Hand-over note, customer visit

The customer builds handling arms for a large appliance maker and gives back about 3% in price every year. They want an AC servo motor with holding brake and encoder, 750 W at 3,000 rpm, 10,000 a year. Works cost should start below US$100.

**Duty**
- 2.39 N m continuous in 40 °C air, 7.1 N m peak. Their drive gives 220 V three-phase, 3 A continuous and 9 A peak.
- 335 N radial at the middle of the shaft end, 167.5 N axial, 20,000 h bearing life.
- Unpowered, the brake holds at least 4 N m and lets the shaft rock no more than 1.5°. It releases at 24 V less 10%. Its wearing parts must be changeable without drawing the rotor or a bearing.
- Encoder: 2,500 lines, index and commutation signals.

**Fit**
- 80 mm square flange, four clearance holes for M6 screws on a 90 mm circle, pilot 70 h7 x 3.
- Shaft 19 h6 x 35, key 6 x 6 x 25, M6 end thread.
- At most 230 mm behind the mounting face, 60 mm above the axis (leads excluded) and 4.5 kg, because the motor rides on the arm.
- Power and encoder leads at least 450 mm long, with 2 x 2 and 3 x 5 plugs at 4.2 mm pitch. Each lead takes a 50 N pull. The brake has its own two-pin round connector.
- Body IP54. The plugs lie behind guards.

**Our side**
We are a small motor works with our own press and machine shop. New tooling may cost US$150,000 in all. Assembly is by six bench hands, so nothing may need selective shimming.

## Design

## What the drive and the arm demand

The drive gives 3 A, so the motor must make 2.39 / 3 = 0.8 N m per ampere. That constant means a line voltage of 0.8 / √3 × 314 = 145 V at 3,000 rpm, which leaves 75 V under 220 V; whether the winding's drops at 9 A fit into that has to be worked out.

The shaft load acts 17.5 mm ahead of the mounting face. The arm limits length and mass, and the price aim asks for few dies and little fitting.

## Fitting motor, brake and encoder into 230 mm

| Choice | Alternative | Why it loses |
|---|---|---|
| Neodymium magnets | Ferrite, cheaper | Remanence 0.4 T against 1.3 T: the 60 mm stack grows to about 195 mm and the motor to about 343 mm |
| Rear bearing between motor and brake | Rear bearing behind the brake | The bearing must be drawn to change the lining |
| Aluminium frame, about 0.85 kg | Grey iron, same shapes | 0.85 × 7.2 / 2.7 = 2.3 kg; the motor reaches 5.3 kg |
| One extruded profile for both housings | Two cast housings | Two dies, and 1° of draft over 95 mm leaves 1.7 mm a side to bore away |

From the front come an 8 mm flange, a 95 mm stator housing, a 5 mm mid plate, a 50 mm brake housing, a 7 mm rear plate, 0.8 mm of gasket gap and a 42 mm encoder cover: 207.8 mm.

The profile's corners are notched for the customer's M6 screws. A 10 mm head clears the 45° land by about 0.2 mm as drawn, but a screw can shift 0.3 mm in its hole, so the land must be cut deeper. The groove floors step inward with the 74 mm bore beneath them and leave at least 2.6 mm between groove and bore, or 2.2 mm at the bore's lead-ins.

## 0.8 N m per ampere

Twelve tooth coils face eight poles. Each coil has 46 turns of 0.63 mm wire, four in series per phase. The teeth are 6 mm wide. The back iron behind the slots is 3.3 mm at its thinnest and carries a little over half of a tooth's flux.

The estimate is 2.45 N m at 3 A and 7.2 N m at 9 A, only 1 to 3% above the need. If samples fall short, the stack must grow; 22 mm of length is free. Phase resistance is about 1.6 ohms, so copper loss at rated current is 3 × 3² × 1.6 = 43 W, cold.

Sixteen 3 mm magnets lie in two rows turned 7.5° apart. Twelve slots and eight poles cog every 15°, so the rows oppose each other. A 0.3 mm glass-fibre band holds them and leaves a 0.64 mm air gap.

The stack is shrunk into the housing at least 0.07 mm tight. An 80 K rise takes away (23 − 12) × 10⁻⁶ × 74 × 80 = 0.065 mm. Little grip is left then, so a set screw in a groove also stops the stack turning.

## Carrying 335 N on the shaft end

The bearing centres are 91 mm apart and the load hangs 29 mm ahead of the front one. The front 6204 carries 335 × 120 / 91 = 442 N and the rear 6202 carries 107 N. The front bearing is locked and takes the axial load; the rear floats on a wave washer.

Pulled forward with 167.5 N, and with the wave washer's 70 N on top, the 6204 has an equivalent load of about 700 N. At 12.7 kN capacity its fatigue life is about 33,000 h at 3,000 rpm.

Bending at the 20 mm seat is 335 × 29 / 785 = 12 MPa. The keyed 12 mm brake seat sees more: 4.6 N m over an effective 9.5 mm gives 27 MPa in torsion.

The shaft end keeps its 19 mm to 1.4 mm behind the mounting face and runs in a seal for 19 mm; a 20 mm seal would leave at most 32 of the 35 mm. A 20 mm land, 1.25 mm long, remains ahead of the front bearing's circlip. Pushed in with 167.5 N, it shears at 167.5 / (π × 19 × 1.25) = 2.2 MPa. The flange has room for a seal 5 mm wide, where 7 mm is usual for this shaft, so the seal may have to be moulded to order.

## A brake that needs no adjusting

Six springs, each 6.9 N/mm and compressed 6.6 mm, give about 270 N. Two faces at 24.5 mm mean radius hold 2 × 0.35 × 270 × 0.0245 = 4.6 N m. The lining must therefore be bought to a friction of at least 0.35.

At 21.6 V and 120 °C the 1,100-turn coil carries 0.41 A. Across a worn gap of 0.4 mm it pulls about 350 N before leakage and iron losses, against about 265 N of springs.

Three spacers ground to 9 mm set the new gap of 0.2 mm, so no shims are needed. They also guide the armature. Shaft rock adds up to 0.44° at the hub's square, 0.17° at its key and 0.19° at the spacers: 0.8°.

## Pieces and how they are made

| Pieces | Material | Process, and what it asks |
|---|---|---|
| Flange, two plates, encoder cover | A380 | Die-cast: draft, and 0.5 mm stock where turned |
| Two housings | 6063-T6 | Extruded, sawn, bored; one section throughout |
| Stator and rotor sheets | M400-50A | Progressive dies; one rotor sheet serves both rows |
| End insulators, brake bobbin | PBT-GF30 V0 | Injection-moulded |
| Slot liners and wedges | PET laminate, class F | 0.25 mm thick, folded |
| Shaft | C45 | Turned, milled, hardened under the seal, ground |
| Balance rings | 6061-T6 | Turned |
| Brake body, hub | Sintered steel | Pressed along the axis, sintered, ground where they work |
| Armature, pressure plate | S235 | Blanked, drilled, ground flat |
| Friction disc | Bakelite, friction grade | Pressed, then faced; square hole milled |
| Spacers; springs | 11SMnPb30; spring steel | Turned and ground; coiled |
| Cable block and clamp | PA6-GF30 V0 | Injection-moulded |
| Gaskets, grommet | NBR | Flat cover gasket cut from sheet; the others moulded |

Bearings, circlips, shaft seal, O-rings, magnets, wire, screws, plugs and encoder are bought. The encoder is a closed unit with its own bearings. It rides on an 8 mm stub, and a spring bracket takes up shaft float and run-out.

## Wires past the brake

The phase wires run through a 6 mm glass-epoxy tube from mid plate to rear plate, in a notch of the brake. A keyed plug under the cover lets the power lead be changed without opening the motor.

Both leads leave forward through a 12 mm high block, where three ribs, 0.6 mm deep, bite each jacket. The brake's wires cross a flat on top of the brake to its own socket. A lug on the rear plate takes the earth core.

O-rings seal the four spigots, a lip seal the shaft, and gaskets the cover and cable block.

## Building and relining

1. Shrink the wound stator into the heated housing and fit its set screw.
2. Insert the rotor with the front flange, then slide on the mid plate. The motor is now closed.
3. Build the brake on the mid plate in full view, then add brake housing, rear plate and four M4 x 70 tie screws.
4. Fit the encoder and plug in the leads, already threaded through the cover. Phase the encoder with 3 A from U to V, brake lifted. Then fit cover and cable block, and crimp on the outer plugs.

Relining reverses steps 4 and 3. The rotor and bearings stay in, but the phase wires' contacts must be released from their socket to free the rear plate, and the encoder comes off and must be phased again. The brake coil's socket, glued to the pressure plate, must be prised off. The tie screws also clamp the mid plate, which then sits only by its spigot. Two M4 x 14 screws must hold it there against the wave washer's 70 N.

## Check against the brief

| Target | Verdict |
|---|---|
| 2.39 and 7.1 N m, 3,000 rpm | To be tested; estimates 2.45 and 7.2 N m |
| Continuous duty in 40 °C air | To be tested; housing estimated at about 100 °C |
| 335 N and 167.5 N | Met: 12 MPa bending, and 33 MPa at the circlip groove with a notch factor of 3, against about 250 MPa endurance for C45; 442 N on the front bearing |
| 20,000 h bearing life | Fatigue life 33,000 h; grease life when hot to be tested, with a grease chosen for 100 °C |
| Brake at least 4 N m | 4.6 N m at friction 0.35; to be tested on each lining batch |
| Release at 21.6 V | To be tested; about 350 N against 265 N |
| Rock up to 1.5° | Met on drawn sizes, 0.8°; tolerance and wear may add 0.12 mm of play at the square |
| Relining without drawing rotor or bearing | Met; phase socket taken off its contacts, encoder phased again |
| Encoder signals | Met by the bought unit |
| Flange, pilot, key, end thread, plugs | Met: 80 mm, 6.6 mm holes on 90 mm, 70 h7 x 3, 6 x 6 x 25, M6, 2 x 2 and 3 x 5 at 4.2 mm; screw-head room open |
| Shaft 19 h6 x 35 | Met: 19 mm over the whole 35 mm, and on under the seal's lips |
| 230 mm long | Met, 207.8 mm |
| 60 mm above the axis | Met, 51.7 mm at the brake socket |
| 4.5 kg | Met by estimate, 3.85 kg; to be weighed |
| Leads 450 mm | Met, about 560 mm |
| 50 N pull, IP54 | To be tested |
| No selective shimming | Ground spacers give 9 − 3.8 − 5 = 0.2 mm; tolerances of spacers, armature and disc still to be set |
| US$100, 3% less each year, US$150,000 tooling | Not costed, quotes needed; served by the shared profile, the single rotor sheet and the sintered brake parts |
| 10,000 a year, six bench hands | Not shown; assembly time to be worked out |

Heat is the main weak spot. The encoder and phase plug are rated to only 105 °C; if they run hotter, a longer stack must cut the loss. NBR is good for about 100 °C, so the shaft seal and O-rings must become FKM. A housing at 100 °C also burns a hand that touches it, so the motor carries a hot-surface sign beside its rating label, and its instructions must tell the customer to keep it out of reach until it has cooled. A guard for the body, not just the plugs, has still to be asked of the customer.

design.py (build123d, millimetres) builds the pieces and their assembly, and ends with product, the parts list, where each made piece names the folder of its shop programs. Its other words: bodies: what moves as one, the first standing still; joins: how the copies of a body hold; joints: a tree, each at 0 in the pose drawn; after: joints that move first; stops: copies that meet at the end of a range; springs: their two ends; cables: drawn only; order: each copy with the way it comes from, and how far; show: about six seconds of the product at work; stands: false if it is held, hung or bolted down; mounted: what a wall, door or bench holds; in_place: wound, tied or threaded where it sits; carries: the load of its use; yearly: how many are made in a year; spec: the ratings, loads, sizes and flows of such a product; drives: what moves each axis; tools: tool points with their payload; tolerances: datums, sizes and fits that matter, by piece. Part 1 of 2:

FILE: design.py
"""AC servo motor: 80 mm frame, 750 W, 3,000 rpm, 220 V, with a 24 V holding brake and a 2,500-line encoder.

Pieces of the motor are built with Z along the shaft toward the rear, Y up and X toward the far side.
A station is a distance behind the mounting face.
"""
from functools import cache
from math import copysign, cos, radians, sin, tan

from build123d import *


# ---- Frame
FRAME = 80
HALF = FRAME / 2
FLANGE_T, STATOR_HOUSING_L, MID_PLATE_T, BRAKE_HOUSING_L, REAR_PLATE_T, COVER_L = 8, 95, 5, 50, 7, 42
GASKET_T, GASKET_SET = 1, 0.8  # flat gaskets: as cut, and squeezed
MID_PLATE_AT = FLANGE_T + STATOR_HOUSING_L
BRAKE_HOUSING_AT = MID_PLATE_AT + MID_PLATE_T
REAR_PLATE_AT = BRAKE_HOUSING_AT + BRAKE_HOUSING_L
COVER_AT = REAR_PLATE_AT + REAR_PLATE_T + GASKET_SET
STOCK, DRAFT, CORE_DRAFT = 0.5, 1.5, 3  # die castings: machining stock; degrees outside and inside
LEAD_IN, SLIP, BEARING_FIT = 0.5, 0.04, 0.01
CLEAR_M3, CLEAR_M4, TAP_M3, TAP_M4, WASHER_T = 3.4, 4.5, 2.5, 3.3, 0.5

# Extrusion, shared by both housings
SIDE_HALF, LAND = 26, 30.3  # each side is 52 wide; a 45 degree land closes the corner notch
GROOVE_FIRST, GROOVE_PITCH, GROOVE_W, GROOVE_DEPTHS = 8.1, 4.3, 2.4, (1, 2, 3.5, 5.5)
FLUTES, FLUTE_W, FLUTE_DEPTH, FIN_R = (33, 36.8), 2, 0.9, 0.4
PORT = (35.3, 21.3)  # screw ports, set like a pinwheel
PORT_THREAD, RAW_BORE, FRONT_BORE, BORE = 14, 72, 73, 74
TIE_SINK_D, TIE_SINK = 7.5, 4.3

# Spigots with an O-ring of 1 mm cord, squeezed 20%
SPIGOT_L, SPIGOT_WALL, CORD, GLAND_DEPTH, GLAND_W, GLAND_AT = 4, 3, 1, 0.8, 1.4, 1.3

# Mounting face: 80 mm servo flange, pilot 70 h7, four holes on PCD 90
FLANGE_R, PILOT_D, PILOT_H, MOUNT_PCD, MOUNT_HOLE = 6, 69.98, 3, 90, 6.6
POCKET_RADII, POCKET_FLOOR, RIB_W, NOTCH_W, NOTCH_DEPTH = (20, 31), 1, 4.4, 8.6, 4.5
BLEND = 0.8  # the cast edges that show
FLANGE_WEB, FLANGE_HUB_D, FLANGE_HUB_END = 4.5, 54, 22  # the hub ends well short of the end turns
SEAL_D, SEAL_W, SEAL_AT, SEAL_STOP_D = 35, 5, -2.8, 30

# Bearings (bore, inner ring, outside, width) and circlips (seat, groove, thickness, width of the band)
B6204, B6202 = (20, 28.6, 47, 14), (15, 21.4, 35, 11)
FRONT_BEARING_AT, REAR_BEARING_AT, WAVE_H = 4.5, 97, 1.5
BORE_CLIP, SHAFT_CLIP, HUB_CLIP, CLIP_PLAY = (47, 49.5, 1.75, 4.4), (20, 19, 1.2, 2.6), (12, 11.5, 1, 1.7), 0.1

# Mid plate: it closes the motor, and carries the rear bearing in front and the brake behind
WEB_T, MID_WEB_T, REAR_HUB_D, LIP_D = 2.5, 3.5, 42, 28
BRAKE_SEAT, REAR_SEAT = MID_PLATE_T + SPIGOT_L, REAR_BEARING_AT - MID_PLATE_AT
REAR_HUB_END, BRAKE_THREAD = REAR_SEAT - LEAD_IN, 8.5
FLARE_W, FLARE_L = 1.5, 3  # the front spigot's mouth flares away from the end turns

# Rear plate: a bulkhead between brake and encoder, with a long narrow gap round the shaft
REAR_WEB_AT, REAR_WEB_T, GAP_SEAL_D, GAP_HUB_D, BOSS_TOP = -1, 3, 13, 19, 10
BOSS_W, BOSS_THREAD, EAR_R, EAR_ANGLES, EARTH_R, EARTH_ANGLE = 6.4, 7, 23, (0, 180), 27.5, 120

# A stiff tube takes the phase wires past the brake, from plate to plate
DUCT_R, DUCT_ANGLE, DUCT_D, DUCT_BORE, DUCT_L = 30.7, 210, 6, 4.5, 52
DUCT_SEAT, DUCT_HOLE, DUCT_NOTCH = 6.1, 6.5, 7

# Encoder cover and cable outlet
COVER_D, COVER_DRAFT, COVER_WALL = 70, 1.2, 2.4
COVER_PILOT, COVER_SEAT = 68.4, 69.4  # the cover's lip, and the cast room of the rear plate that takes it
COVER_LAND, GASKET_BORE, SPOT_D, SPOT_DEPTH = 71.8, 72.4, 6.5, 0.3  # bare land and bare washer seats, which earth the cover
COVER_FLANGE_T, COVER_INSET, COVER_NOTCH_R, PAD_W, PAD_TOP, PAD_STEP = 2.5, 0.2, 7, 35, 37.5, 0.3
BLOCK_AT, BLOCK_L, BLOCK_W, BLOCK_H = 186.5, 26, 32, 12
BLOCK_RAKE, BLOCK_CROWN, BLOCK_SHOULDER = 4, 14, 8.5
BLOCK_SCREWS, BLOCK_SCREW_SIDE, BLOCK_SEAT, BLOCK_SINK_D = (-2.5, 9), 12.4, 7.2, 5.4
OUTLET, OUTLET_W, OUTLET_R, OUTLET_DEPTH, BLOCK_THREAD = (-1, 11), 17, 3.5, 7.5, 5
GASKET_RIM, GASKET_R = 1, 1.5
BUSH_T, BUSH_L = 1, 7  # the gasket's collar lines the window
LEAD_D, LEAD_SIDE, LEAD_H, CLAMP_W = 6, 4.3, 7, 17.4
GROMMET_AT, GROMMET_L, GROMMET_ROOM, GROMMET_WALL, GROMMET_SQUEEZE = -5, 3, 4, 0.7, 0.25
TONGUE_AT, GRIPS, GRIP, ROOM_AT = -8.5, (-8.9, -7.4, -5.9), 0.6, 0.2
BLOCK_WALL, BLOCK_CORES, MOULD_DRAFT = 1.9, ((3.25, 12.1, 4.4), (-7.5, 12.8, 3)), 1
CLAMP_CORE_D, CLAMP_CORE = 3, 3.5
SOCKET_AT, SOCKET_WASHER_T = 132, 1
LABELS = {"Rating label": (52, 42, 29), "Brake label": (107, 30, 20), "Heat label": (82.5, 16, 16)}  # station, length, width

# ---- Stator: 12 tooth coils in star, 46 turns of 0.63 mm each; warm, 2.45 N m at 3 A and 7.2 N m at 9 A
# Beside the needle's lane each coil side has places for 51 turns; copper fills 37% of the slot
SHEET_T, SHEETS, STACK_AT = 0.5, 120, 31
STACK_L = SHEET_T * SHEETS
SLOTS, STATOR_BORE, SHRINK = 12, 46, 0.1
TOOTH_W, TOOTH_FROM, TOOTH_TO, SLOT_MOUTH, SLOT_R, NEEDLE_LANE = 6, 24, 32.6, 2.4, 0.5, 2
LINER_T, LINER_LIP, WEDGE_FOOT, WEDGE_TOP = 0.25, 2.35, 0.55, 33.3  # the lips cover the tooth tips, and the wedge's feet lap them: 2 of varnished seam from wire to steel
INSULATOR_T, INSULATOR_H, INSULATOR_D, CROWN_H, CROWN_R = 2.5, 7.5, 70.6, 1.1, 1
LINER_L, VARNISH = STACK_L + 2 * INSULATOR_T, 0.1
COIL_GAP = LINER_T + VARNISH
LOCK_W, LOCK_DEPTH, LOCK_AT = 3.2, 2, STACK_AT + STACK_L / 2  # a set screw in a groove of the stack times it, and holds it if the housing overheats

# ---- Rotor: 8 poles in two rows, the second turned against cogging
POLES, SKEW, CORE_D, CORE_SEAT, PRESS = 8, 7.5, 38, 22, 0.04
MAGNET_T, MAGNET_EDGE, MAGNET_ARC, MAGNET_CROWN, BOND = 3, 1.2, 39, 32, 0.03
NIB_W, NIB_H, CORE_HOLE_D, CORE_HOLE_R, BAND_T = 1.8, 0.8, 4, 15, 0.3
BALANCE_T, BALANCE_D = 3, 44
CORE_SEAT_END = STACK_AT + STACK_L + BALANCE_T + 1.5
CORE_KEYWAY, CORE_KEYWAY_FLOOR, TAB_PLAY = 4, 9.9, 0.1  # a tab in each sheet times the magnets to the shaft

# Shaft end: 19 h6 x 35, key DIN 6885 6 x 6 x 25, centre thread M6
SHAFT_D, SHAFT_OUT, SHAFT_STEP_AT, KEY_ANGLE = 18.99, 35, 1.7, 30  # the step lies between the seal's lips and the circlip's land
KEY_GRIP = 0.02  # the keyways are P9
KEY, KEY_L, KEYWAY_DEPTH, KEY_END_AT, END_SINK, END_THREAD, END_DRILL = 6, 25, 3.5, -9.5, 6.4, 15, 19
COLLAR_D, SHOULDER_D, NECK_D, STUB_D, STUB_L, CENTRE_DEPTH = 25, 19.5, 14.5, 8, 14, 2.6

# ---- Brake: springs of 270 N hold 4.6 N m at a friction of 0.35; the coil, at 120 C and 21.6 V, lifts them across 0.4, twice the new gap
BRAKE_D, BRAKE_FLAT, BODY_L, BRAKE_BORE, BRAKE_PILOT = 68, 30, 27, 18, 1.5
COIL_RADII, COIL_DEPTH, BOBBIN_WALL, BOBBIN_L, POTTING_T = (17.5, 26.5), 22, 0.9, 21, 0.5
BRAKE_GAP, ARMATURE_T, DISC_T, PRESSURE_PLATE_T, PRESSURE_PLATE_BORE = 0.2, 3.8, 5, 2.8, 38  # the plates are ground from 4 and 3
BRAKE_PCR, BRAKE_SCREW_ANGLE, SPACER_D, SPACER_BORE, GUIDE_HOLE = 30.3, 30, 5.5, 3.2, 5.6
SPRINGS, SPRING_D, SPRING_WIRE, SPRING_COILS, SPRING_FREE, SPRING_L, SPRING_POCKET = 6, 5.5, 0.9, 10, 21.6, 15, 5.8
DISC_D, LINING_BORE, DISC_RELIEF, DISC_PLAY, DISC_CORNER_R = 54, 44, (1, 0.3), 0.08, 2.8
HUB_SQUARE, HUB_CORNER_R, HUB_L, HUB_BORE, HUB_CLEAR = 27, 3, 10, 12, 0.8
HUB_KEY, HUB_KEY_L, HUB_KEYWAY_DEPTH = 4, 8, 2.5
LEAD_SLOT_X, LEAD_SLOT_W, LEAD_SLOT_DEPTH = -6, 4, 6  # open to the pole face: the coil goes in with its leads on
BODY_AT = MID_PLATE_AT + BRAKE_SEAT
POLE_AT = BODY_AT + BODY_L
BOBBIN_AT = POLE_AT - COIL_DEPTH
ARMATURE_AT = POLE_AT + BRAKE_GAP
DISC_AT = ARMATURE_AT + ARMATURE_T
PRESSURE_PLATE_AT = DISC_AT + DISC_T
BRAKE_END = PRESSURE_PLATE_AT + PRESSURE_PLATE_T
HUB_AT = DISC_AT + HUB_CLEAR
SPACER_L = PRESSURE_PLATE_AT - POLE_AT
DUCT_AT = BODY_AT - MID_WEB_T

# ---- Encoder: closed, with bearings of its own; it rides on an 8 h6 stub, and its spring bracket takes up float and run-out
ENCODER_AT = REAR_PLATE_AT + BOSS_TOP
ENCODER_D, ENCODER_L, CLAMP_RING_D, CLAMP_RING_L, SPINDLE_D, SPINDLE_L = 35, 20, 14, 6, 12, 10
BRACKET_T, BRACKET_W, BRACKET_LEG, BRACKET_TOE_R, TRIM = 0.3, 12, 18.5, 3, 8  # the slots let the case turn by TRIM degrees each way
BRACKET_RING_AT, BRACKET_BORE, BRACKET_ARM_W, BRACKET_ARM_END, BRACKET_PAD_L = 5, 22, 10, 14, 3  # ring and arms stand clear of the case
STUB_AT, STUB_FLAT, STUB_FLAT_L = ENCODER_AT - 1, 0.5, 5
SET_SCREW_AT, SET_SCREWS = 3, ((90, STUB_FLAT), (330, 0))  # angle and sinking: the first bears on the flat, in line with the index
HEADER_Y, HEADER_AT = 10, ENCODER_AT + CLAMP_RING_L + ENCODER_L

# Keyed plugs inside the motor (ways, pitch)
PHASE_PLUG, PHASE_PLUG_R, PHASE_PLUG_AT = (3, 3), 25.5, 172
BRAKE_PLUG, BRAKE_PLUG_Y = (2, 2), 24.5
MATED_PITCHES = 8

CONTACT_PITCH, SILO_L, PLUG_L = 4.2, 9.5, 23.7  # Mini-Universal MATE-N-LOK plugs
UP = (Align.CENTER, Align.CENTER, Align.MIN)
DOWN = (Align.CENTER, Align.CENTER, Align.MAX)


# ---- Sketches and places that several pieces share
def polar(radius, angle):
    return radius * cos(radians(angle)), radius * sin(radians(angle))


def turned(corners, angle):
    c, s = cos(radians(angle)), sin(radians(angle))
    return [(x * c - y * s, x * s + y * c, *rest) for x, y, *rest in corners]


def all_round(corners, count):
    return [corner for k in range(count) for corner in turned(corners, k * 360 / count)]


def lean(depth, angle):
    return depth * tan(radians(angle))


def outline(corners, plane=Plane.XY):
    """A face through corners (x, y) or (x, y, radius)."""
    with BuildSketch(plane) as sketch:
        with BuildLine():
            if any(len(corner) > 2 for corner in corners):
                FilletPolyline(*[corner[:2] for corner in corners], radius=[corner[2] for corner in corners], close=True)
            else:
                Polyline(*corners, close=True)
        make_face()
    return sketch.sketch


def half_section(corners):
    """Half a section, (radius, z), to revolve about Z."""
    return outline(corners, Plane.XZ)


def tube(outside, bore, length, edge=0):
    with BuildPart() as piece:
        Cylinder(outside / 2, length, align=UP)
        Cylinder(bore / 2, length, align=UP, mode=Mode.SUBTRACT)
        if edge:
            chamfer(piece.edges().filter_by(GeomType.CIRCLE), edge)
    return piece.part


def spigot_corners(bore, root, way):
    """The turned outside of a spigot from its root to its end, with the O-ring's groove and a lead-in."""
    r, floor = (bore - SLIP) / 2, bore / 2 - GLAND_DEPTH
    steps = [(r, 0), (r, GLAND_AT), (floor, GLAND_AT), (floor, GLAND_AT + GLAND_W), (r, GLAND_AT + GLAND_W), (r, SPIGOT_L - LEAD_IN), (r - LEAD_IN, SPIGOT_L)]
    return [(radius, root + way * z) for radius, z in steps]


def spigot_cut(bore, root, way):
    """What the lathe takes off a cast joint face and its spigot."""
    corners = spigot_corners(bore, root, way)
    return half_section([(FRAME, root), *corners, (FRAME, corners[-1][1])])


def spigot_blank(bore, root, way, length=SPIGOT_L):
    """A spigot as cast, before it is cored."""
    r, face, end = bore / 2 + STOCK, root + way * STOCK, root + way * length
    return half_section([(0, root, 0), (r + 1.2, root, 0), (r + 1.2, face, 0), (r + lean(length, CORE_DRAFT), face, 0.6), (r, end, 0), (0, end, 0)])


def cored_room(rim, mouth, floor, draft=CORE_DRAFT + 0.5):
    """A drafted round room with a fillet at its floor."""
    return half_section([(0, floor, 0), (rim - lean(abs(mouth - floor), draft), floor, 1), (rim, mouth, 0), (0, mouth, 0)])


def cast_hub(d, root, end):
    """A drafted hub with a fillet where it stands on its web."""
    r, foot = d / 2 + lean(abs(end - root), CORE_DRAFT), root - copysign(0.5, end - root)
    return half_section([(0, foot, 0), (r + 1.5, foot, 0), (r + 1.5, root, 0), (r, root, 1), (d / 2, end, 0), (0, end, 0)])


def plate_corners():
    """The smooth outline of the plates between and behind the housings."""
    return all_round([(LAND, -SIDE_HALF, 1), (HALF, -SIDE_HALF, 1), (HALF, SIDE_HALF, 1), (LAND, SIDE_HALF, 1)], 4)


def profile_corners():
    """The extrusion: four grooves each side of a flat band on the flanks, two on the top and the underside."""
    corners = []
    for quarter in range(4):
        grooves = [(GROOVE_FIRST + k * GROOVE_PITCH, depth) for k, depth in enumerate(GROOVE_DEPTHS)][2 * (quarter % 2):]
        over_port = (grooves[-1][0], GROOVE_DEPTHS[0])
        flutes = [(x + way * FLUTE_W / 2, SIDE_HALF - depth) for x in FLUTES for way, depth in ((-1, 0), (-1, FLUTE_DEPTH), (1, FLUTE_DEPTH), (1, 0))]
        side = [(LAND, -SIDE_HALF), *[(x, -y) for x, y in flutes], (HALF, -SIDE_HALF)]
        for y, depth in [(-y, depth) for y, depth in grooves[::-1]] + grooves[:-1] + [over_port]:
            side += [(HALF, y - GROOVE_W / 2), (HALF - depth, y - GROOVE_W / 2), (HALF - depth, y + GROOVE_W / 2), (HALF, y + GROOVE_W / 2)]
        side += [(HALF, SIDE_HALF), *flutes[::-1], (LAND, SIDE_HALF)]
        corners += turned([(x, y, FIN_R) for x, y in side], 90 * quarter)
    return corners


@cache
def profile():
    return outline(profile_corners())


PORTS = all_round([PORT], 4)
COVER_SCREWS = all_round([(PORT[0], -PORT[1])], 4)
MOUNT_HOLES = all_round([polar(MOUNT_PCD / 2, 45)], 4)
BRAKE_SCREWS = all_round([polar(BRAKE_PCR, BRAKE_SCREW_ANGLE)], 3)
SPRING_PLACES = all_round([(BRAKE_PCR, 0)], SPRINGS)
EARS = [polar(EAR_R, angle) for angle in EAR_ANGLES]
EARTH = polar(EARTH_R, EARTH_ANGLE)
DUCT = polar(DUCT_R, DUCT_ANGLE)
BLOCK_HOLES = [(x, way * BLOCK_SCREW_SIDE) for x in BLOCK_SCREWS for way in (-1, 1)]


# ---- Frame
def flange_bore():
    """The turned bore from the front: seal seat, seal stop, relief, bearing seat and circlip groove."""
    seal, stop, seat, groove = SEAL_D / 2, SEAL_STOP_D / 2, (B6204[2] + BEARING_FIT) / 2, BORE_CLIP[1] / 2
    floor, clip, relief = SEAL_AT + SEAL_W, FRONT_BEARING_AT + B6204[3], seat - 3
    return [(seal + LEAD_IN, -PILOT_H), (seal, LEAD_IN - PILOT_H), (seal, floor), (stop, floor),
            (stop, FRONT_BEARING_AT - 0.5), (relief, FRONT_BEARING_AT - 0.5), (relief, FRONT_BEARING_AT), (seat, FRONT_BEARING_AT),
            (seat, clip), (groove, clip), (groove, clip + BORE_CLIP[2] + CLIP_PLAY), (seat, clip + BORE_CLIP[2] + CLIP_PLAY),
            (seat, FLANGE_HUB_END - LEAD_IN), (seat + LEAD_IN, FLANGE_HUB_END)]


def reach(edge):
    """How far toward a side of the frame the middle of an edge lies."""
    return max(abs(edge.center().X), abs(edge.center().Y))


def flange_casting():
    back, end, rim = FLANGE_T + STOCK, FLANGE_T + SPIGOT_L, FRONT_BORE / 2 - SPIGOT_WALL
    seal, stop, seat = SEAL_D / 2 - STOCK, SEAL_STOP_D / 2 - STOCK, B6204[2] / 2 - STOCK
    with BuildPart() as casting:
        with BuildSketch(Plane.XY.offset(back)):
            RectangleRounded(FRAME, FRAME, FLANGE_R)
        extrude(amount=-back - STOCK, taper=DRAFT)
        with BuildSketch():
            Circle(PILOT_D / 2 + STOCK + lean(PILOT_H, CORE_DRAFT))
        extrude(amount=-PILOT_H, taper=CORE_DRAFT)
        revolve(spigot_blank(FRONT_BORE, FLANGE_T, 1), Axis.Z)
        # room for the winding round the bearing hub, with four ribs
        revolve(cored_room(rim, end, FLANGE_WEB), Axis.Z, mode=Mode.SUBTRACT)
        revolve(cast_hub(FLANGE_HUB_D, FLANGE_WEB, FLANGE_HUB_END), Axis.Z)
        with BuildSketch(Plane.XY.offset(FLANGE_WEB)):
            with PolarLocations((FLANGE_HUB_D / 2 + rim) / 2, 4):
                Rectangle(rim - FLANGE_HUB_D / 2 + 2, WEB_T)
        extrude(amount=FLANGE_T - FLANGE_WEB, taper=CORE_DRAFT)
        floor, shoulder = SEAL_AT + SEAL_W - STOCK, FRONT_BEARING_AT + STOCK
        cores = [(0, -PILOT_H, 0), (seal, -PILOT_H, 0), (seal - lean(floor + PILOT_H, CORE_DRAFT), floor, 0.6), (stop - 0.2, floor, 0), (stop, shoulder, 0),
                 (seat - lean(FLANGE_HUB_END - shoulder, 2.3), shoulder, 0.6), (seat, FLANGE_HUB_END, 0), (0, FLANGE_HUB_END, 0)]
        revolve(half_section(cores), Axis.Z, mode=Mode.SUBTRACT)
        # four pockets between diagonal ribs
        with BuildSketch(Plane.XY.offset(-PILOT_H)) as pockets:
            Circle(POCKET_RADII[1])
            Circle(POCKET_RADII[0], mode=Mode.SUBTRACT)
            for angle in (45, 135):
                Rectangle(FRAME, RIB_W, rotation=angle, mode=Mode.SUBTRACT)
            fillet(pockets.vertices(), 2)
        extrude(amount=PILOT_H + POCKET_FLOOR, taper=5, mode=Mode.SUBTRACT)
        fillet(casting.edges().filter_by_position(Axis.Z, POCKET_FLOOR - 0.01, POCKET_FLOOR + 0.01), BLEND)
        rims = casting.faces().sort_by(Axis.Z)[0].inner_wires().filter_by(lambda rim: len(rim.edges()) > 1)
        fillet(rims.edges(), BLEND)
        # notches for the screw heads, rounded at their floors and mouths
        with BuildSketch(Plane.XY.offset(-STOCK)):
            for quarter, port in enumerate(PORTS):
                with Locations(Location(port, 90 * quarter) * Pos(NOTCH_W / 2, 0)):
                    SlotOverall(2 * NOTCH_W, NOTCH_W)
        extrude(amount=STOCK + NOTCH_DEPTH, taper=CORE_DRAFT, mode=Mode.SUBTRACT)
        floors = casting.edges(Select.LAST).filter_by_position(Axis.Z, NOTCH_DEPTH - 0.01, NOTCH_DEPTH + 0.01)
        fillet(floors.filter_by(lambda edge: reach(edge) < HALF - 1), 0.5)
        mouths = casting.edges().filter_by(lambda edge: reach(edge) > HALF - 1 and 0 < edge.center().Z < NOTCH_DEPTH / 2)
        fillet(mouths, BLEND)
        with BuildSketch(Plane.XY.offset(-STOCK)):
            with Locations(*MOUNT_HOLES):
                Circle((MOUNT_HOLE - 0.3) / 2)
        extrude(amount=back + STOCK, taper=CORE_DRAFT, mode=Mode.SUBTRACT)
    return casting.part


def make_front_flange():
    with BuildPart() as flange:
        add(flange_casting())
        pilot = PILOT_D / 2
        revolve(half_section([(FRAME, 0), (pilot, 0), (pilot, LEAD_IN - PILOT_H), (pilot - LEAD_IN, -PILOT_H), (FRAME, -PILOT_H)]), Axis.Z, mode=Mode.SUBTRACT)
        revolve(spigot_cut(FRONT_BORE, FLANGE_T, 1), Axis.Z, mode=Mode.SUBTRACT)
        revolve(half_section([(0, -PILOT_H), *flange_bore(), (0, FLANGE_HUB_END)]), Axis.Z, mode=Mode.SUBTRACT)
        with Locations(*MOUNT_HOLES):
            Cylinder(MOUNT_HOLE / 2, FLANGE_T, align=UP, mode=Mode.SUBTRACT)
        with Locations(*PORTS):
            Cylinder(CLEAR_M4 / 2, FLANGE_T, align=UP, mode=Mode.SUBTRACT)
    return flange.part


def housing_bore(front_d, length):
    """The bore from the front, with a lead-in for an O-ring at each end; a smaller front end is the stator's stop."""
    front, rear, shoulder = front_d / 2, BORE / 2, STACK_AT - FLANGE_T
    step = [(front, shoulder), (rear, shoulder)] if front_d < BORE else []
    return [(front + 0.4, 0), (front, 0.8), *step, (rear, length - 0.8), (rear + 0.4, length)]


def make_stator_housing():
    with BuildPart() as housing:
        extrude(profile(), amount=STATOR_HOUSING_L, dir=(0, 0, 1))
        revolve(half_section([(0, 0), *housing_bore(FRONT_BORE, STATOR_HOUSING_L), (0, STATOR_HOUSING_L)]), Axis.Z, mode=Mode.SUBTRACT)
        with Locations(*PORTS):
            Cylinder(TAP_M4 / 2, STATOR_HOUSING_L, align=UP, mode=Mode.SUBTRACT)
            with Locations((0, 0, 0), (0, 0, STATOR_HOUSING_L - PORT_THREAD)):
                Cylinder(4 / 2, PORT_THREAD, align=UP, mode=Mode.SUBTRACT)
        with Locations((0, HALF, LOCK_AT - FLANGE_T)):  # M3 for the stator's set screw, under the label
            Cylinder(3 / 2, 5, rotation=(90, 0, 0), align=UP, mode=Mode.SUBTRACT)
    return housing.part


def make_brake_housing():
    with BuildPart() as housing:
        extrude(profile(), amount=BRAKE_HOUSING_L, dir=(0, 0, 1))
        revolve(half_section([(0, 0), *housing_bore(BORE, BRAKE_HOUSING_L), (0, BRAKE_HOUSING_L)]), Axis.Z, mode=Mode.SUBTRACT)
        with Locations(*PORTS):
            Cylinder(CLEAR_M4 / 2, BRAKE_HOUSING_L, align=UP, mode=Mode.SUBTRACT)
        with Locations((0, HALF, SOCKET_AT - BRAKE_HOUSING_AT)):  # M12 x 1 for the socket
            Cylinder(12 / 2, 10, rotation=(90, 0, 0), align=UP, mode=Mode.SUBTRACT)
    return housing.part


def mid_plate_bore():
    """The turned bore from the front: the bearing seat, and the lip that backs the wave washer and centres the brake."""
    seat, lip, floor = (B6202[2] + BEARING_FIT) / 2, LIP_D / 2, REAR_SEAT + B6202[3] + WAVE_H
    return [(seat + LEAD_IN, REAR_HUB_END), (seat, REAR_SEAT), (seat, floor), (lip, floor), (lip, BRAKE_SEAT + STOCK)]


def mid_plate_casting():
    rim, web, back = BORE / 2 - SPIGOT_WALL, BRAKE_SEAT - MID_WEB_T, BRAKE_SEAT + STOCK
    seat, lip, floor = B6202[2] / 2 - STOCK, LIP_D / 2 - STOCK, REAR_SEAT + B6202[3] + WAVE_H - STOCK
    with BuildPart() as casting:
        extrude(outline(plate_corners(), Plane.XY.offset(-STOCK)), amount=MID_PLATE_T + 2 * STOCK, taper=DRAFT)
        revolve(spigot_blank(BORE, 0, -1), Axis.Z)
        revolve(spigot_blank(BORE, MID_PLATE_T, 1, SPIGOT_L + STOCK), Axis.Z)
        # room for the winding round the bearing hub, and bosses for the brake's screws
        revolve(cored_room(rim, -SPIGOT_L, web), Axis.Z, mode=Mode.SUBTRACT)
        mouth = casting.faces().sort_by(Axis.Z)[0]
        chamfer(mouth.inner_wires().edges(), FLARE_W, FLARE_L, reference=mouth)
        revolve(cast_hub(REAR_HUB_D, web, REAR_HUB_END), Axis.Z)
        with BuildSketch(Plane.XY.offset(web)):
            with PolarLocations(BRAKE_PCR + 1.5, 3, BRAKE_SCREW_ANGLE):
                SlotCenterToCenter(3, BOSS_W + 1)
        extrude(amount=MID_WEB_T - BRAKE_THREAD, taper=CORE_DRAFT)
        cores = [(0, REAR_HUB_END, 0), (seat, REAR_HUB_END, 0), (seat - lean(floor - REAR_HUB_END, 2.6), floor, 0.6), (lip, floor, 0), (lip - 0.3, back, 0), (0, back, 0)]
        revolve(half_section(cores), Axis.Z, mode=Mode.SUBTRACT)
    return casting.part


def make_mid_plate():
    with BuildPart() as plate:
        add(mid_plate_casting())
        with Locations((0, 0, BRAKE_SEAT)):
            Cylinder(HALF, STOCK, align=UP, mode=Mode.SUBTRACT)
        revolve(spigot_cut(BORE, 0, -1), Axis.Z, mode=Mode.SUBTRACT)
        revolve(spigot_cut(BORE, MID_PLATE_T, 1), Axis.Z, mode=Mode.SUBTRACT)
        revolve(half_section([(0, REAR_HUB_END), *mid_plate_bore(), (0, BRAKE_SEAT + STOCK)]), Axis.Z, mode=Mode.SUBTRACT)
        with Locations(*PORTS):
            Cylinder(CLEAR_M4 / 2, MID_PLATE_T, align=UP, mode=Mode.SUBTRACT)
        with Locations((0, 0, BRAKE_SEAT)):
            with Locations(*BRAKE_SCREWS):
                Cylinder(3 / 2, BRAKE_THREAD, align=DOWN, mode=Mode.SUBTRACT)
            with Locations(DUCT):
                Cylinder(DUCT_SEAT / 2, BRAKE_SEAT + SPIGOT_L, align=DOWN, mode=Mode.SUBTRACT)
    return plate.part


def rear_plate_casting():
    web, top, back, core = REAR_WEB_AT + REAR_WEB_T, BOSS_TOP + STOCK, REAR_PLATE_T + STOCK, GAP_SEAL_D / 2 - 0.3
    with BuildPart() as casting:
        extrude(outline(plate_corners(), Plane.XY.offset(-STOCK)), amount=REAR_PLATE_T + 2 * STOCK, taper=DRAFT)
        revolve(spigot_blank(BORE, 0, -1), Axis.Z)
        revolve(cored_room(BORE / 2 - SPIGOT_WALL, -SPIGOT_L, REAR_WEB_AT), Axis.Z, mode=Mode.SUBTRACT)
        revolve(cored_room(COVER_SEAT / 2, back, web), Axis.Z, mode=Mode.SUBTRACT)
        # hub of the gap seal, and ribbed bosses for the encoder and the earth screw
        revolve(cast_hub(GAP_HUB_D, web, REAR_PLATE_T), Axis.Z)
        with BuildSketch(Plane.XY.offset(web)):
            for angle in (*EAR_ANGLES, EARTH_ANGLE):
                Rectangle(COVER_SEAT / 2 + 1, WEB_T, rotation=angle, align=(Align.MIN, Align.CENTER))
        extrude(amount=1.5, taper=CORE_DRAFT)
        with Locations(*[(x, y, web) for x, y in (*EARS, EARTH)]):
            Cone(BOSS_W / 2 + lean(top - web, CORE_DRAFT), BOSS_W / 2, top - web, align=UP)
        with Locations((0, 0, REAR_WEB_AT)):
            Cone(core - lean(REAR_PLATE_T - REAR_WEB_AT, CORE_DRAFT + 0.5), core, REAR_PLATE_T - REAR_WEB_AT, align=UP, mode=Mode.SUBTRACT)
    return casting.part


def make_rear_plate():
    with BuildPart() as plate:
        add(rear_plate_casting())
        revolve(spigot_cut(BORE, 0, -1), Axis.Z, mode=Mode.SUBTRACT)
        with Locations((0, 0, REAR_PLATE_T)):
            add(tube(2 * FRAME, COVER_SEAT - 2, STOCK), mode=Mode.SUBTRACT)
        with Locations((0, 0, BOSS_TOP)):
            Cylinder(HALF, STOCK, align=UP, mode=Mode.SUBTRACT)
            with Locations(*EARS, EARTH):
                Cylinder(3 / 2, BOSS_THREAD, align=DOWN, mode=Mode.SUBTRACT)
                Cylinder(TAP_M3 / 2, BOSS_THREAD + 1.5, align=DOWN, mode=Mode.SUBTRACT)
        with Locations((0, 0, REAR_PLATE_T)):
            Hole(GAP_SEAL_D / 2)
            with Locations(DUCT):
                Hole(DUCT_HOLE / 2)
            with Locations(*PORTS):
                CounterBoreHole(CLEAR_M4 / 2, TIE_SINK_D / 2, TIE_SINK, REAR_PLATE_T)
            with Locations(*COVER_SCREWS):
                Cylinder(3 / 2, REAR_PLATE_T, align=DOWN, mode=Mode.SUBTRACT)
    return plate.part


def cover_corners():
    """The outline of the cover's flange and of its gasket."""
    side, half = HALF - COVER_INSET, SIDE_HALF + COVER_INSET
    return all_round([(side, -half, 1), (side, half, 1), (half, half, COVER_NOTCH_R)], 4)


def cover_lip():
    """From the gasket face: the land that bears on the rear plate, so that no screw's force passes through rubber, and the lip."""
    r, land = COVER_PILOT / 2, COVER_LAND / 2
    return [(land, 0), (land, -GASKET_SET), (r, -GASKET_SET), (r, LEAD_IN - SPIGOT_L), (r - LEAD_IN, -SPIGOT_L)]


def cover_casting():
    with BuildPart() as casting:
        extrude(outline(cover_corners(), Plane.XY.offset(-STOCK)), amount=STOCK + COVER_FLANGE_T, taper=DRAFT)
        revolve(spigot_blank(COVER_PILOT, -GASKET_SET, -1, SPIGOT_L - GASKET_SET), Axis.Z)
        with BuildSketch():
            Circle(COVER_LAND / 2 + STOCK + 0.2)
        extrude(amount=-GASKET_SET - STOCK, taper=2 * CORE_DRAFT)
        with BuildSketch():
            Circle(COVER_D / 2)
        extrude(amount=COVER_L, taper=COVER_DRAFT)
        with BuildSketch():
            with Locations((0, PAD_TOP + 0.3 + lean(COVER_L, COVER_DRAFT))):
                RectangleRounded(PAD_W + lean(COVER_L, COVER_DRAFT), HALF / 2, 1.8, align=(Align.CENTER, Align.MAX))
        extrude(amount=COVER_L, taper=COVER_DRAFT)
        along = casting.edges(Select.LAST).filter_by(lambda edge: abs(edge.center().Z - COVER_L / 2) < COVER_FLANGE_T)
        fillet(along.sort_by(Axis.Y).filter_by(lambda edge: edge.center().Y > 0)[:2], 1.5)  # where the pad runs into the drum
        fillet(casting.edges().group_by(Axis.Z)[-1], BLEND)
        revolve(cored_room(COVER_D / 2 - COVER_WALL + 0.1, -SPIGOT_L, COVER_L - COVER_WALL, 1.5), Axis.Z, mode=Mode.SUBTRACT)
    return casting.part


def make_encoder_cover():
    centre = BLOCK_AT - COVER_AT
    with BuildPart() as cover:
        add(cover_casting())
        revolve(half_section([(FRAME, 0), *cover_lip(), (FRAME, -SPIGOT_L)]), Axis.Z, mode=Mode.SUBTRACT)
        with Locations(*COVER_SCREWS):
            Cylinder(CLEAR_M3 / 2, COVER_FLANGE_T, align=UP, mode=Mode.SUBTRACT)
            with Locations((0, 0, COVER_FLANGE_T)):
                Cylinder(SPOT_D / 2, SPOT_DEPTH, align=DOWN, mode=Mode.SUBTRACT)
        with Locations((0, PAD_TOP, COVER_FLANGE_T + PAD_STEP)):
            Box(FRAME, 5, COVER_L, align=(Align.CENTER, Align.MIN, Align.MIN), mode=Mode.SUBTRACT)
        pad = Plane((0, PAD_TOP, centre), x_dir=(0, 0, 1), z_dir=(0, 1, 0))
        with BuildSketch(pad):
            with Locations((sum(OUTLET) / 2, 0)):
                RectangleRounded(OUTLET[1] - OUTLET[0], OUTLET_W, OUTLET_R)
        extrude(amount=-OUTLET_DEPTH, mode=Mode.SUBTRACT)
        with Locations(pad), Locations(*BLOCK_HOLES):
            Cylinder(2.5 / 2, BLOCK_THREAD, align=DOWN, mode=Mode.SUBTRACT)
            Cylinder(2.05 / 2, BLOCK_THREAD + 0.8, align=DOWN, mode=Mode.SUBTRACT)
    return cover.part


def make_cover_gasket():
    with BuildPart() as gasket:
        with BuildSketch():
            add(outline(cover_corners()))
            Circle(GASKET_BORE / 2, mode=Mode.SUBTRACT)
            with Locations(*COVER_SCREWS):
                Circle(CLEAR_M3 / 2, mode=Mode.SUBTRACT)
        extrude(amount=GASKET_T)
    return gasket.part


# ---- Cable outlet: built standing on Z = 0, with X along the motor
def raked_front():
    """What lies ahead of the sloping front of block and clamp."""
    return outline([(-BLOCK_L / 2, 0), (BLOCK_RAKE - BLOCK_L / 2, BLOCK_H), (-BLOCK_L, BLOCK_H), (-BLOCK_L, 0)], Plane.XZ)


def lead_way(side, way):
    """Half the section of one lead's way, with three ribs that bite its jacket, to revolve about the lead."""
    lead, end = LEAD_D / 2, GROMMET_AT + 0.5
    ribs = [(x + along, lead - bite) for x in GRIPS for along, bite in ((-0.55, 0), (-0.25, GRIP), (0.25, GRIP), (0.55, 0))]
    return outline([(-BLOCK_L, 0), (-BLOCK_L, lead), *ribs, (end, lead), (end, 0)], Plane((0, side, LEAD_H), x_dir=(1, 0, 0), z_dir=(0, -way, 0)))


def arch(start, end, radius):
    """A drafted room over both leads, open below."""
    with BuildPart() as room:
        with BuildSketch():
            with Locations(((start + end) / 2, 0)):
                Rectangle(end - start, 2 * (LEAD_SIDE + radius + lean(LEAD_H, MOULD_DRAFT)))
        extrude(amount=LEAD_H + radius, taper=MOULD_DRAFT)
        fillet(room.edges().group_by(Axis.Z)[-1].filter_by(Axis.X), radius)
    return room.part


def clamp_plan(play):
    """The clamp's outline at its foot, with a tongue on each side."""
    half, front, back = CLAMP_W / 2 + play, -BLOCK_L / 2 - 1, GROMMET_AT + 3 * play
    side = [(front, half), (TONGUE_AT - 0.9 - play, half), (TONGUE_AT - 0.9 - play, half + 1), (TONGUE_AT + 0.9 + play, half + 1), (TONGUE_AT + 0.9 + play, half), (back, half)]
    return outline([(x, -y) for x, y in side] + side[::-1])


def make_cable_block():
    half, wall = BLOCK_W / 2, BLOCK_WALL
    with BuildPart() as block:
        with BuildSketch():
            RectangleRounded(BLOCK_L, BLOCK_W, 0.8)
        extrude(amount=BLOCK_H, taper=MOULD_DRAFT)
        extrude(raked_front(), amount=BLOCK_W, both=True, mode=Mode.SUBTRACT)
        for way in (-1, 1):
            shoulder = [(way * BLOCK_CROWN / 2, BLOCK_H), (way * half, BLOCK_SHOULDER), (way * half, BLOCK_H)]
            extrude(outline(shoulder, Plane.YZ), amount=BLOCK_L, both=True, mode=Mode.SUBTRACT)
        # room for the cores, the grommet's pocket, the clamp's window and core-outs
        with BuildSketch():
            with Locations((BLOCK_L / 2 - wall, 0)):
                RectangleRounded(BLOCK_L / 2 - wall - ROOM_AT, CLAMP_W - 1, 0.6, align=(Align.MAX, Align.CENTER))
        extrude(amount=BLOCK_H - wall, taper=MOULD_DRAFT, mode=Mode.SUBTRACT)
        add(arch(GROMMET_AT, GROMMET_AT + GROMMET_ROOM, LEAD_D / 2 + GROMMET_WALL), mode=Mode.SUBTRACT)
        add(arch(GROMMET_AT + 1, ROOM_AT + 1, LEAD_D / 2 + 0.05), mode=Mode.SUBTRACT)
        extrude(clamp_plan(0.1), amount=LEAD_H, taper=MOULD_DRAFT, mode=Mode.SUBTRACT)
        for side in (-LEAD_SIDE, LEAD_SIDE):
            revolve(lead_way(side, -1), Axis((0, side, LEAD_H), (1, 0, 0)), mode=Mode.SUBTRACT)
        for x, y, d in BLOCK_CORES:
            with Locations((x, -y), (x, y)):
                Cone(d / 2, d / 2 - lean(BLOCK_SEAT, MOULD_DRAFT), BLOCK_SEAT, align=UP, mode=Mode.SUBTRACT)
        with Locations(*[(x, y, BLOCK_SEAT) for x, y in BLOCK_HOLES]):
            Cone(BLOCK_SINK_D / 2, BLOCK_SINK_D / 2 + 0.1, BLOCK_H - BLOCK_SEAT, align=UP, mode=Mode.SUBTRACT)
            Cone(1.5, 1.4, BLOCK_SEAT, align=DOWN, mode=Mode.SUBTRACT)
    return block.part


def make_cable_clamp():
    with BuildPart() as clamp:
        extrude(clamp_plan(0), amount=LEAD_H, taper=MOULD_DRAFT)
        extrude(raked_front(), amount=BLOCK_W, both=True, mode=Mode.SUBTRACT)
        for side in (-LEAD_SIDE, LEAD_SIDE):
            revolve(lead_way(side, 1), Axis((0, side, LEAD_H), (1, 0, 0)), mode=Mode.SUBTRACT)
        with Locations((TONGUE_AT, 0)):  # cored from below
            Cone(CLAMP_CORE_D / 2, CLAMP_CORE_D / 2 - lean(CLAMP_CORE, MOULD_DRAFT), CLAMP_CORE, align=UP, mode=Mode.SUBTRACT)
    return clamp.part


def make_grommet():
    """Fills the block's pocket round both leads, down to the gasket; Z runs along the leads."""
    radius = LEAD_D / 2 + GROMMET_WALL + GROMMET_SQUEEZE
    half, top, foot = LEAD_SIDE + radius, LEAD_H + radius, -GROMMET_SQUEEZE
    with BuildPart() as grommet:
        with BuildSketch():
            add(outline([(-half - 0.1, foot, 0), (half + 0.1, foot, 0), (half, top, radius), (-half, top, radius)]))
            with Locations((-LEAD_SIDE, LEAD_H), (LEAD_SIDE, LEAD_H)):
                Circle(LEAD_D / 2, mode=Mode.SUBTRACT)
        extrude(amount=GROMMET_L)
    return grommet.part


def make_outlet_gasket():
    """Seals the block on the cover; its collar keeps the cores off the window's edges."""
    length, middle = OUTLET[1] - OUTLET[0], (sum(OUTLET) / 2, 0)
    with BuildPart() as gasket:
        with BuildSketch():
            RectangleRounded(BLOCK_L + 2 * GASKET_RIM, BLOCK_W + 2 * GASKET_RIM, GASKET_R)
            with Locations(*BLOCK_HOLES):
                Circle(3 / 2, mode=Mode.SUBTRACT)
        extrude(amount=GASKET_T)
        with BuildSketch():
            with Locations(middle):
                RectangleRounded(length, OUTLET_W, OUTLET_R)
        extrude(amount=-BUSH_L)
        with BuildSketch():
            with Locations(middle):
                RectangleRounded(length - 2 * BUSH_T, OUTLET_W - 2 * BUSH_T, OUTLET_R - BUSH_T)
        extrude(amount=BUSH_L, both=True, mode=Mode.SUBTRACT)
    return gasket.part


# ---- Stator
def slot_corners(inset=0):
    """The half of a slot beside the tooth that lies along X: tooth tip, flank and floor."""
    return [(TOOTH_FROM + inset, lean(TOOTH_FROM, 180 / SLOTS) - SLOT_MOUTH / 2 / cos(radians(180 / SLOTS))),
            (TOOTH_FROM + inset, TOOTH_W / 2 + inset), (TOOTH_TO - inset, TOOTH_W / 2 + inset), (TOOTH_TO - inset, lean(TOOTH_TO - inset, 180 / SLOTS))]


def slot_outline():
    """A whole slot, centred on X, with its mouth running into the bore."""
    tip, root, floor, ridge = turned(slot_corners(), -180 / SLOTS)
    side = [(STATOR_BORE / 2 - 1.5, tip[1], 0), (*tip, 0.25), (*root, SLOT_R), (*floor, SLOT_R)]
    return side + [(*ridge, SLOT_R)] + [(x, -y, r) for x, y, r in side[::-1]]


def stator_sheet(outside, bore):
    with BuildSketch() as sheet:
        Circle(outside / 2)
        Circle(bore / 2, mode=Mode.SUBTRACT)
        with PolarLocations(0, SLOTS, 180 / SLOTS):
            add(outline(slot_outline()), mode=Mode.SUBTRACT)
    return sheet.sketch


def lock_corners():
    """The groove behind the top tooth, which lines the sheets up and takes the set screw."""
    half, floor, out = LOCK_W / 2, BORE / 2 - LOCK_DEPTH, BORE / 2 + 0.5
    return [(-half, floor, 0.3), (half, floor, 0.3), (half, out, 0.3), (-half, out, 0.3)]


def make_stator_lamination():
    with BuildPart() as lamination:
        with BuildSketch():
            add(stator_sheet(BORE + SHRINK, STATOR_BORE))
            add(outline(lock_corners()), mode=Mode.SUBTRACT)
        extrude(amount=SHEET_T)
    return lamination.part


def make_end_insulator():
    rise, tip, half = INSULATOR_H - INSULATOR_T, slot_corners()[0][1] - 0.6, TOOTH_W / 2 + LINER_T
    with BuildPart() as crown:  # a rounded crown on each tooth bends the wire gently, and covers the liners' cut edges
        section = [(-half, INSULATOR_T, 0), (half, INSULATOR_T, 0), (half, INSULATOR_T + CROWN_H, CROWN_R), (-half, INSULATOR_T + CROWN_H, CROWN_R)]
        extrude(outline(section, Plane.YZ.offset(TOOTH_FROM - 0.5)), amount=TOOTH_TO - TOOTH_FROM + 1, dir=(1, 0, 0))
    with BuildPart() as insulator:
        extrude(stator_sheet(INSULATOR_D, STATOR_BORE), amount=INSULATOR_T)
        # an outer wall and a horn on each tooth keep the end turns in place
        with BuildSketch(Plane.XY.offset(INSULATOR_T)):
            Circle(INSULATOR_D / 2)
        extrude(amount=rise, taper=MOULD_DRAFT)
        with BuildSketch(Plane.XY.offset(INSULATOR_T)):
            RegularPolygon(TOOTH_TO + 0.1, SLOTS, major_radius=False, rotation=180 / SLOTS)
        extrude(amount=rise, taper=-MOULD_DRAFT, mode=Mode.SUBTRACT)
        with BuildSketch(Plane.XY.offset(INSULATOR_T)):
            with PolarLocations(TOOTH_FROM - 0.5, SLOTS):
                Rectangle(0.95, 2 * tip)
        extrude(amount=rise, taper=0.6)
        with PolarLocations(0, SLOTS):
            add(crown.part)
    return insulator.part


def liner_corners(inset, radius):
    """One face of a slot liner, from lip to lip."""
    _, root, floor, ridge = slot_corners(inset)
    side = turned([(root[0], TOOTH_W / 2 + LINER_LIP, 0), (*root, radius), (*floor, radius)], -180 / SLOTS)
    return side + turned([(*ridge, radius)], -180 / SLOTS) + [(x, -y, r) for x, y, r in side[::-1]]


def make_slot_liner():
    with BuildPart() as liner:
        extrude(outline(liner_corners(0, SLOT_R) + liner_corners(LINER_T, SLOT_R - LINER_T)[::-1]), amount=LINER_L, dir=(0, 0, 1))
    return liner.part


def wedge_corners(inset):
    """One face of a slot wedge, from foot to foot; inset runs from the face that lies on the coils."""
    lean_of_slot, x, half = radians(180 / SLOTS), TOOTH_FROM + 2 * LINER_T - inset, NEEDLE_LANE / 2 - VARNISH - inset
    toe, heel = turned([(x, TOOTH_W / 2 + WEDGE_FOOT, 0), (x, x * tan(lean_of_slot) - half / cos(lean_of_slot), SLOT_R - LINER_T + inset)], -180 / SLOTS)
    side = [toe, heel, (WEDGE_TOP - inset, -half, SLOT_R - inset)]
    return side + [(x, -y, r) for x, y, r in side[::-1]]

def make_slot_wedge():
    """Folded film in the needle's lane: its legs part the two phases of a slot, and its feet lap the liner's lips, so that each coil side is shut in."""
    with BuildPart() as wedge:
        extrude(outline(wedge_corners(0) + wedge_corners(LINER_T)[::-1]), amount=LINER_L, dir=(0, 0, 1))
    return wedge.part


def coil_build(x):
    """How high the turns lie on the tooth at X, up to the needle's lane."""
    return lean(x, 180 / SLOTS) - NEEDLE_LANE / 2 / cos(radians(180 / SLOTS)) - TOOTH_W / 2 - COIL_GAP


def make_stator_coil():
    """The wound coil round the tooth that lies along X, centred on the stack."""
    window, corner = (TOOTH_W + 2 * COIL_GAP, LINER_L + 2 * CROWN_H), CROWN_R + VARNISH
    with BuildPart() as coil:
        for x in (TOOTH_FROM + LINER_T + COIL_GAP, TOOTH_TO - COIL_GAP):
            with BuildSketch(Plane.YZ.offset(x)):
                RectangleRounded(window[0] + 2 * coil_build(x), window[1] + 2 * coil_build(x), coil_build(x) + corner)
        loft()
        with BuildSketch(Plane.YZ):
            RectangleRounded(*window, corner)
        extrude(amount=HALF, mode=Mode.SUBTRACT)
    return coil.part


# ---- Rotor
def shaft_corners():
    """The shaft's outline from the output end, (radius, station), with its two circlip grooves."""
    def step(d, to, next_d, edge=LEAD_IN):
        r, n = d / 2, next_d / 2
        return [(r, to), (n - edge, to), (n, to + edge)] if n > r else [(r, to - edge), (r - edge, to), (n, to)]

    def groove(d, clip, start):
        return [(d / 2, start), (clip[1] / 2, start), (clip[1] / 2, start + clip[2] + CLIP_PLAY), (d / 2, start + clip[2] + CLIP_PLAY)]

    front, rear, hub, stub = B6204[0] + BEARING_FIT, B6202[0] + BEARING_FIT, HUB_BORE - 0.02, STUB_D - 0.01
    return [(SHAFT_D / 2 - 1, -SHAFT_OUT), (SHAFT_D / 2, 1 - SHAFT_OUT), (SHAFT_D / 2, SHAFT_STEP_AT - 0.25), (front / 2, SHAFT_STEP_AT + 0.25),
            *groove(front, SHAFT_CLIP, FRONT_BEARING_AT - SHAFT_CLIP[2] - CLIP_PLAY),
            *step(front, FRONT_BEARING_AT + B6204[3], COLLAR_D),
            *step(COLLAR_D, STACK_AT - BALANCE_T, CORE_SEAT + PRESS, 0.3),
            *step(CORE_SEAT + PRESS, CORE_SEAT_END, SHOULDER_D), *step(SHOULDER_D, REAR_BEARING_AT, rear, 0.3),
            (rear / 2, REAR_BEARING_AT + B6202[3] + 0.5), (NECK_D / 2, REAR_BEARING_AT + B6202[3] + 1.5),
            *step(NECK_D, HUB_AT, hub, 0.3), *groove(hub, HUB_CLIP, HUB_AT + HUB_L), *step(hub, STUB_AT, stub), *step(stub, STUB_AT + STUB_L, 0)[:2]]


def keyways():
    """Output key, rotor sheets and brake hub: (floor, first station, last station, width), all in one line."""
    hub = HUB_AT + (HUB_L - HUB_KEY_L) / 2
    return [(SHAFT_D / 2 - KEYWAY_DEPTH, -SHAFT_OUT - KEY, KEY_END_AT, KEY - KEY_GRIP),
            (CORE_KEYWAY_FLOOR, STACK_AT - CORE_KEYWAY / 2, CORE_SEAT_END + CORE_KEYWAY / 2, CORE_KEYWAY),
            (HUB_BORE / 2 - HUB_KEYWAY_DEPTH, hub, hub + HUB_KEY_L, HUB_KEY - KEY_GRIP)]


def make_shaft():
    with BuildPart() as shaft:
        revolve(half_section([(0, -SHAFT_OUT), *shaft_corners(), (0, STUB_AT + STUB_L)]), Axis.Z)
        with Locations(Plane.XY.offset(-SHAFT_OUT).rotated((180, 0, 0)).shift_origin((0, 0, -SHAFT_OUT))):
            CounterSinkHole(6 / 2, END_SINK / 2, END_THREAD, 90)
            Cylinder(5 / 2, END_DRILL, align=DOWN, mode=Mode.SUBTRACT)
        with Locations((0, 0, STUB_AT + STUB_L)):
            Cone(0, lean(CENTRE_DEPTH, 30), CENTRE_DEPTH, align=DOWN, mode=Mode.SUBTRACT)
        for floor, first, last, width in keyways():
            with BuildSketch(Plane((0, floor, (first + last) / 2), x_dir=(0, 0, 1), z_dir=(0, 1, 0))):
                SlotOverall(last - first, width)
            extrude(amount=KEY, mode=Mode.SUBTRACT)
        with Locations((0, STUB_D / 2 - STUB_FLAT, ENCODER_AT + SET_SCREW_AT)):
            Box(STUB_D, STUB_D, STUB_FLAT_L, align=(Align.CENTER, Align.MIN, Align.CENTER), mode=Mode.SUBTRACT)
    return shaft.part


def make_rotor_lamination():
    """The poles stand half the skew from the tab, so the pack that is turned over stands a whole skew from the other."""
    tab, half, out = CORE_KEYWAY_FLOOR + 0.2, (CORE_KEYWAY - TAB_PLAY) / 2, CORE_SEAT / 2 + 1
    with BuildPart() as lamination:
        with BuildSketch():
            Circle(CORE_D / 2)
            with PolarLocations(CORE_D / 2, POLES, SKEW / 2 + 180 / POLES):  # nibs that space and drive the magnets
                RectangleRounded(2 * NIB_H, NIB_W, 0.3)
            with PolarLocations(CORE_HOLE_R, POLES, SKEW / 2):
                Circle(CORE_HOLE_D / 2, mode=Mode.SUBTRACT)
            Circle(CORE_SEAT / 2, mode=Mode.SUBTRACT)
            add(outline([(-half, tab, 0.25), (half, tab, 0.25), (half, out, 0), (-half, out, 0)]))
        extrude(amount=SHEET_T)
    return lamination.part


def make_magnet():
    r = CORE_D / 2 + BOND
    with BuildPart() as magnet:
        with BuildSketch():
            with BuildLine():
                ThreePointArc(polar(r, -MAGNET_ARC / 2), (r, 0), polar(r, MAGNET_ARC / 2))
                ThreePointArc(polar(r + MAGNET_T, -MAGNET_CROWN / 2), (r + MAGNET_T, 0), polar(r + MAGNET_T, MAGNET_CROWN / 2))
                for way in (-1, 1):
                    Polyline(polar(r, way * MAGNET_ARC / 2), polar(r + MAGNET_EDGE, way * MAGNET_ARC / 2), polar(r + MAGNET_T, way * MAGNET_CROWN / 2))
            make_face()
        extrude(amount=STACK_L / 2)
    return magnet.part


def make_magnet_band():
    bore = CORE_D + 2 * (MAGNET_T + 2 * BOND)
    return tube(bore + 2 * BAND_T, bore, STACK_L)


def make_balance_ring():
    return tube(BALANCE_D, CORE_SEAT, BALANCE_T, 0.3)


# ---- Brake
def brake_outline(bore, plane=Plane.XY):
    """Round, with a flat on top for the socket's wires and a notch for the phase wires' tube."""
    with BuildSketch(plane) as sketch:
        Circle(BRAKE_D / 2)
        with Locations((0, BRAKE_FLAT)):
            Rectangle(BRAKE_D, BRAKE_D, align=(Align.CENTER, Align.MIN), mode=Mode.SUBTRACT)
        with Locations(Location(polar(DUCT_R + DUCT_NOTCH / 2, DUCT_ANGLE), DUCT_ANGLE)):
            SlotCenterToCenter(DUCT_NOTCH, DUCT_NOTCH, mode=Mode.SUBTRACT)
        Circle(bore / 2, mode=Mode.SUBTRACT)
    return sketch.sketch


def body_outline(plane=Plane.XY):
    """In the magnet body the notch opens into the coil's groove, so that no thin wall is left."""
    with BuildSketch(plane) as sketch:
        add(brake_outline(BRAKE_BORE))
        Rectangle(BRAKE_D, DUCT_NOTCH, rotation=DUCT_ANGLE, align=(Align.MIN, Align.CENTER), mode=Mode.SUBTRACT)
        Circle(COIL_RADII[1])
        Circle(BRAKE_BORE / 2, mode=Mode.SUBTRACT)
    return sketch.sketch


def brake_body_compact(stock=0):
    """The magnet body as pressed; its back is Z = 0."""
    pilot, bore = (LIP_D - SLIP) / 2, BRAKE_BORE / 2
    with BuildPart() as body:
        extrude(body_outline(), amount=BODY_L + stock)
        revolve(half_section([(bore, 0), (pilot, 0), (pilot, 0.3 - BRAKE_PILOT), (pilot - 0.3, -BRAKE_PILOT), (bore, -BRAKE_PILOT)]), Axis.Z)
        with BuildSketch(Plane.XY.offset(BODY_L - COIL_DEPTH)):
            Circle(COIL_RADII[1])
            Circle(COIL_RADII[0], mode=Mode.SUBTRACT)
        extrude(amount=COIL_DEPTH + stock, mode=Mode.SUBTRACT)
    return body.part


def lead_slot(top):
    """The way of the coil's leads and their splices through the outer pole."""
    with BuildPart() as slot:
        with Locations((LEAD_SLOT_X, BRAKE_FLAT, top)):
            Box(LEAD_SLOT_W, 2 * (BRAKE_FLAT - COIL_RADII[1] + 2), LEAD_SLOT_DEPTH, align=DOWN)
    return slot.part


def make_brake_body():
    with BuildPart() as body:
        add(brake_body_compact())
        with Locations((0, 0, BODY_L)):
            with Locations(*SPRING_PLACES):
                Cylinder(SPRING_POCKET / 2, SPRING_L - BRAKE_GAP, align=DOWN, mode=Mode.SUBTRACT)
            with Locations(*BRAKE_SCREWS):
                Hole(CLEAR_M3 / 2)
        add(lead_slot(BODY_L), mode=Mode.SUBTRACT)
    return body.part


def bobbin_room():
    """The section of the winding and its tape between the bobbin's tapered cheeks."""
    core, rim = COIL_RADII[0] + 0.1 + BOBBIN_WALL + 0.15, COIL_RADII[1] - POTTING_T
    return [(core, BOBBIN_WALL + 0.5), (rim, BOBBIN_WALL + 0.2), (rim, BOBBIN_L - BOBBIN_WALL - 0.2), (core, BOBBIN_L - BOBBIN_WALL - 0.5)]


def make_brake_bobbin():
    bore, (inner_back, outer_back, outer_front, inner_front) = COIL_RADII[0] + 0.1, bobbin_room()
    core, rim = inner_front[0], outer_front[0]
    with BuildPart() as bobbin:
        revolve(half_section([(bore + 0.15, 0), (rim, 0.2), outer_back, inner_back, inner_front, outer_front, (rim, BOBBIN_L - 0.2), (bore, BOBBIN_L)]), Axis.Z)
        with BuildSketch(Plane.XY.offset(BOBBIN_L)):  # a slit in the cheek brings the start of the winding out
            Polygon((core + 0.1, -0.6), (rim + 1, -0.9), (rim + 1, 0.9), (core + 0.1, 0.6), align=None)
        extrude(amount=-2 * BOBBIN_WALL, mode=Mode.SUBTRACT)
    return bobbin.part


def make_brake_coil():
    with BuildPart() as coil:
        revolve(half_section(bobbin_room()), Axis.Z)
    return coil.part


def make_brake_potting():
    """The resin round the coil and over its cheek, up to just below the pole face."""
    (inner, outer), rim, top = COIL_RADII, COIL_RADII[1] - POTTING_T, BOBBIN_L + POTTING_T
    with BuildPart() as resin:
        revolve(half_section([(rim, 0), (outer, 0), (outer, top), (inner, top), (inner, BOBBIN_L), (inner + 0.1, BOBBIN_L), (rim, BOBBIN_L - 0.2)]), Axis.Z)
        add(lead_slot(COIL_DEPTH), mode=Mode.SUBTRACT)  # the resin leaves the way of the leads open
    return resin.part


def make_brake_armature():
    with BuildPart() as armature:
        extrude(brake_outline(BRAKE_BORE), amount=ARMATURE_T)
        with Locations(*BRAKE_SCREWS):  # the spacers guide it and take its torque
            Hole(GUIDE_HOLE / 2)
    return armature.part


def make_pressure_plate():
    with BuildPart() as plate:
        extrude(brake_outline(PRESSURE_PLATE_BORE), amount=PRESSURE_PLATE_T)
        with Locations(*BRAKE_SCREWS):
            Cylinder(CLEAR_M3 / 2, PRESSURE_PLATE_T, align=UP, mode=Mode.SUBTRACT)
    return plate.part


def friction_disc_moulding(stock=0):
    """Only a narrow band at the rim rubs; the web stands back from the armature, so that the hub carries all of it."""
    rim, face, low, high, front, back = DISC_D / 2, LINING_BORE / 2, -stock, DISC_T + stock, DISC_RELIEF[0], DISC_T - DISC_RELIEF[1]
    with BuildPart() as disc:
        revolve(half_section([(0, front), (face - front, front), (face + stock, low), (rim - lean(low, MOULD_DRAFT), low),
                              (rim - lean(high, MOULD_DRAFT), high), (face + stock, high), (face - DISC_RELIEF[1], back), (0, back)]), Axis.Z)
        with BuildSketch():
            RectangleRounded(HUB_SQUARE + DISC_PLAY - 2 * stock, HUB_SQUARE + DISC_PLAY - 2 * stock, DISC_CORNER_R)
        extrude(amount=DISC_T, taper=-MOULD_DRAFT if stock else 0, mode=Mode.SUBTRACT)
    return disc.part


def make_friction_disc():
    return friction_disc_moulding()
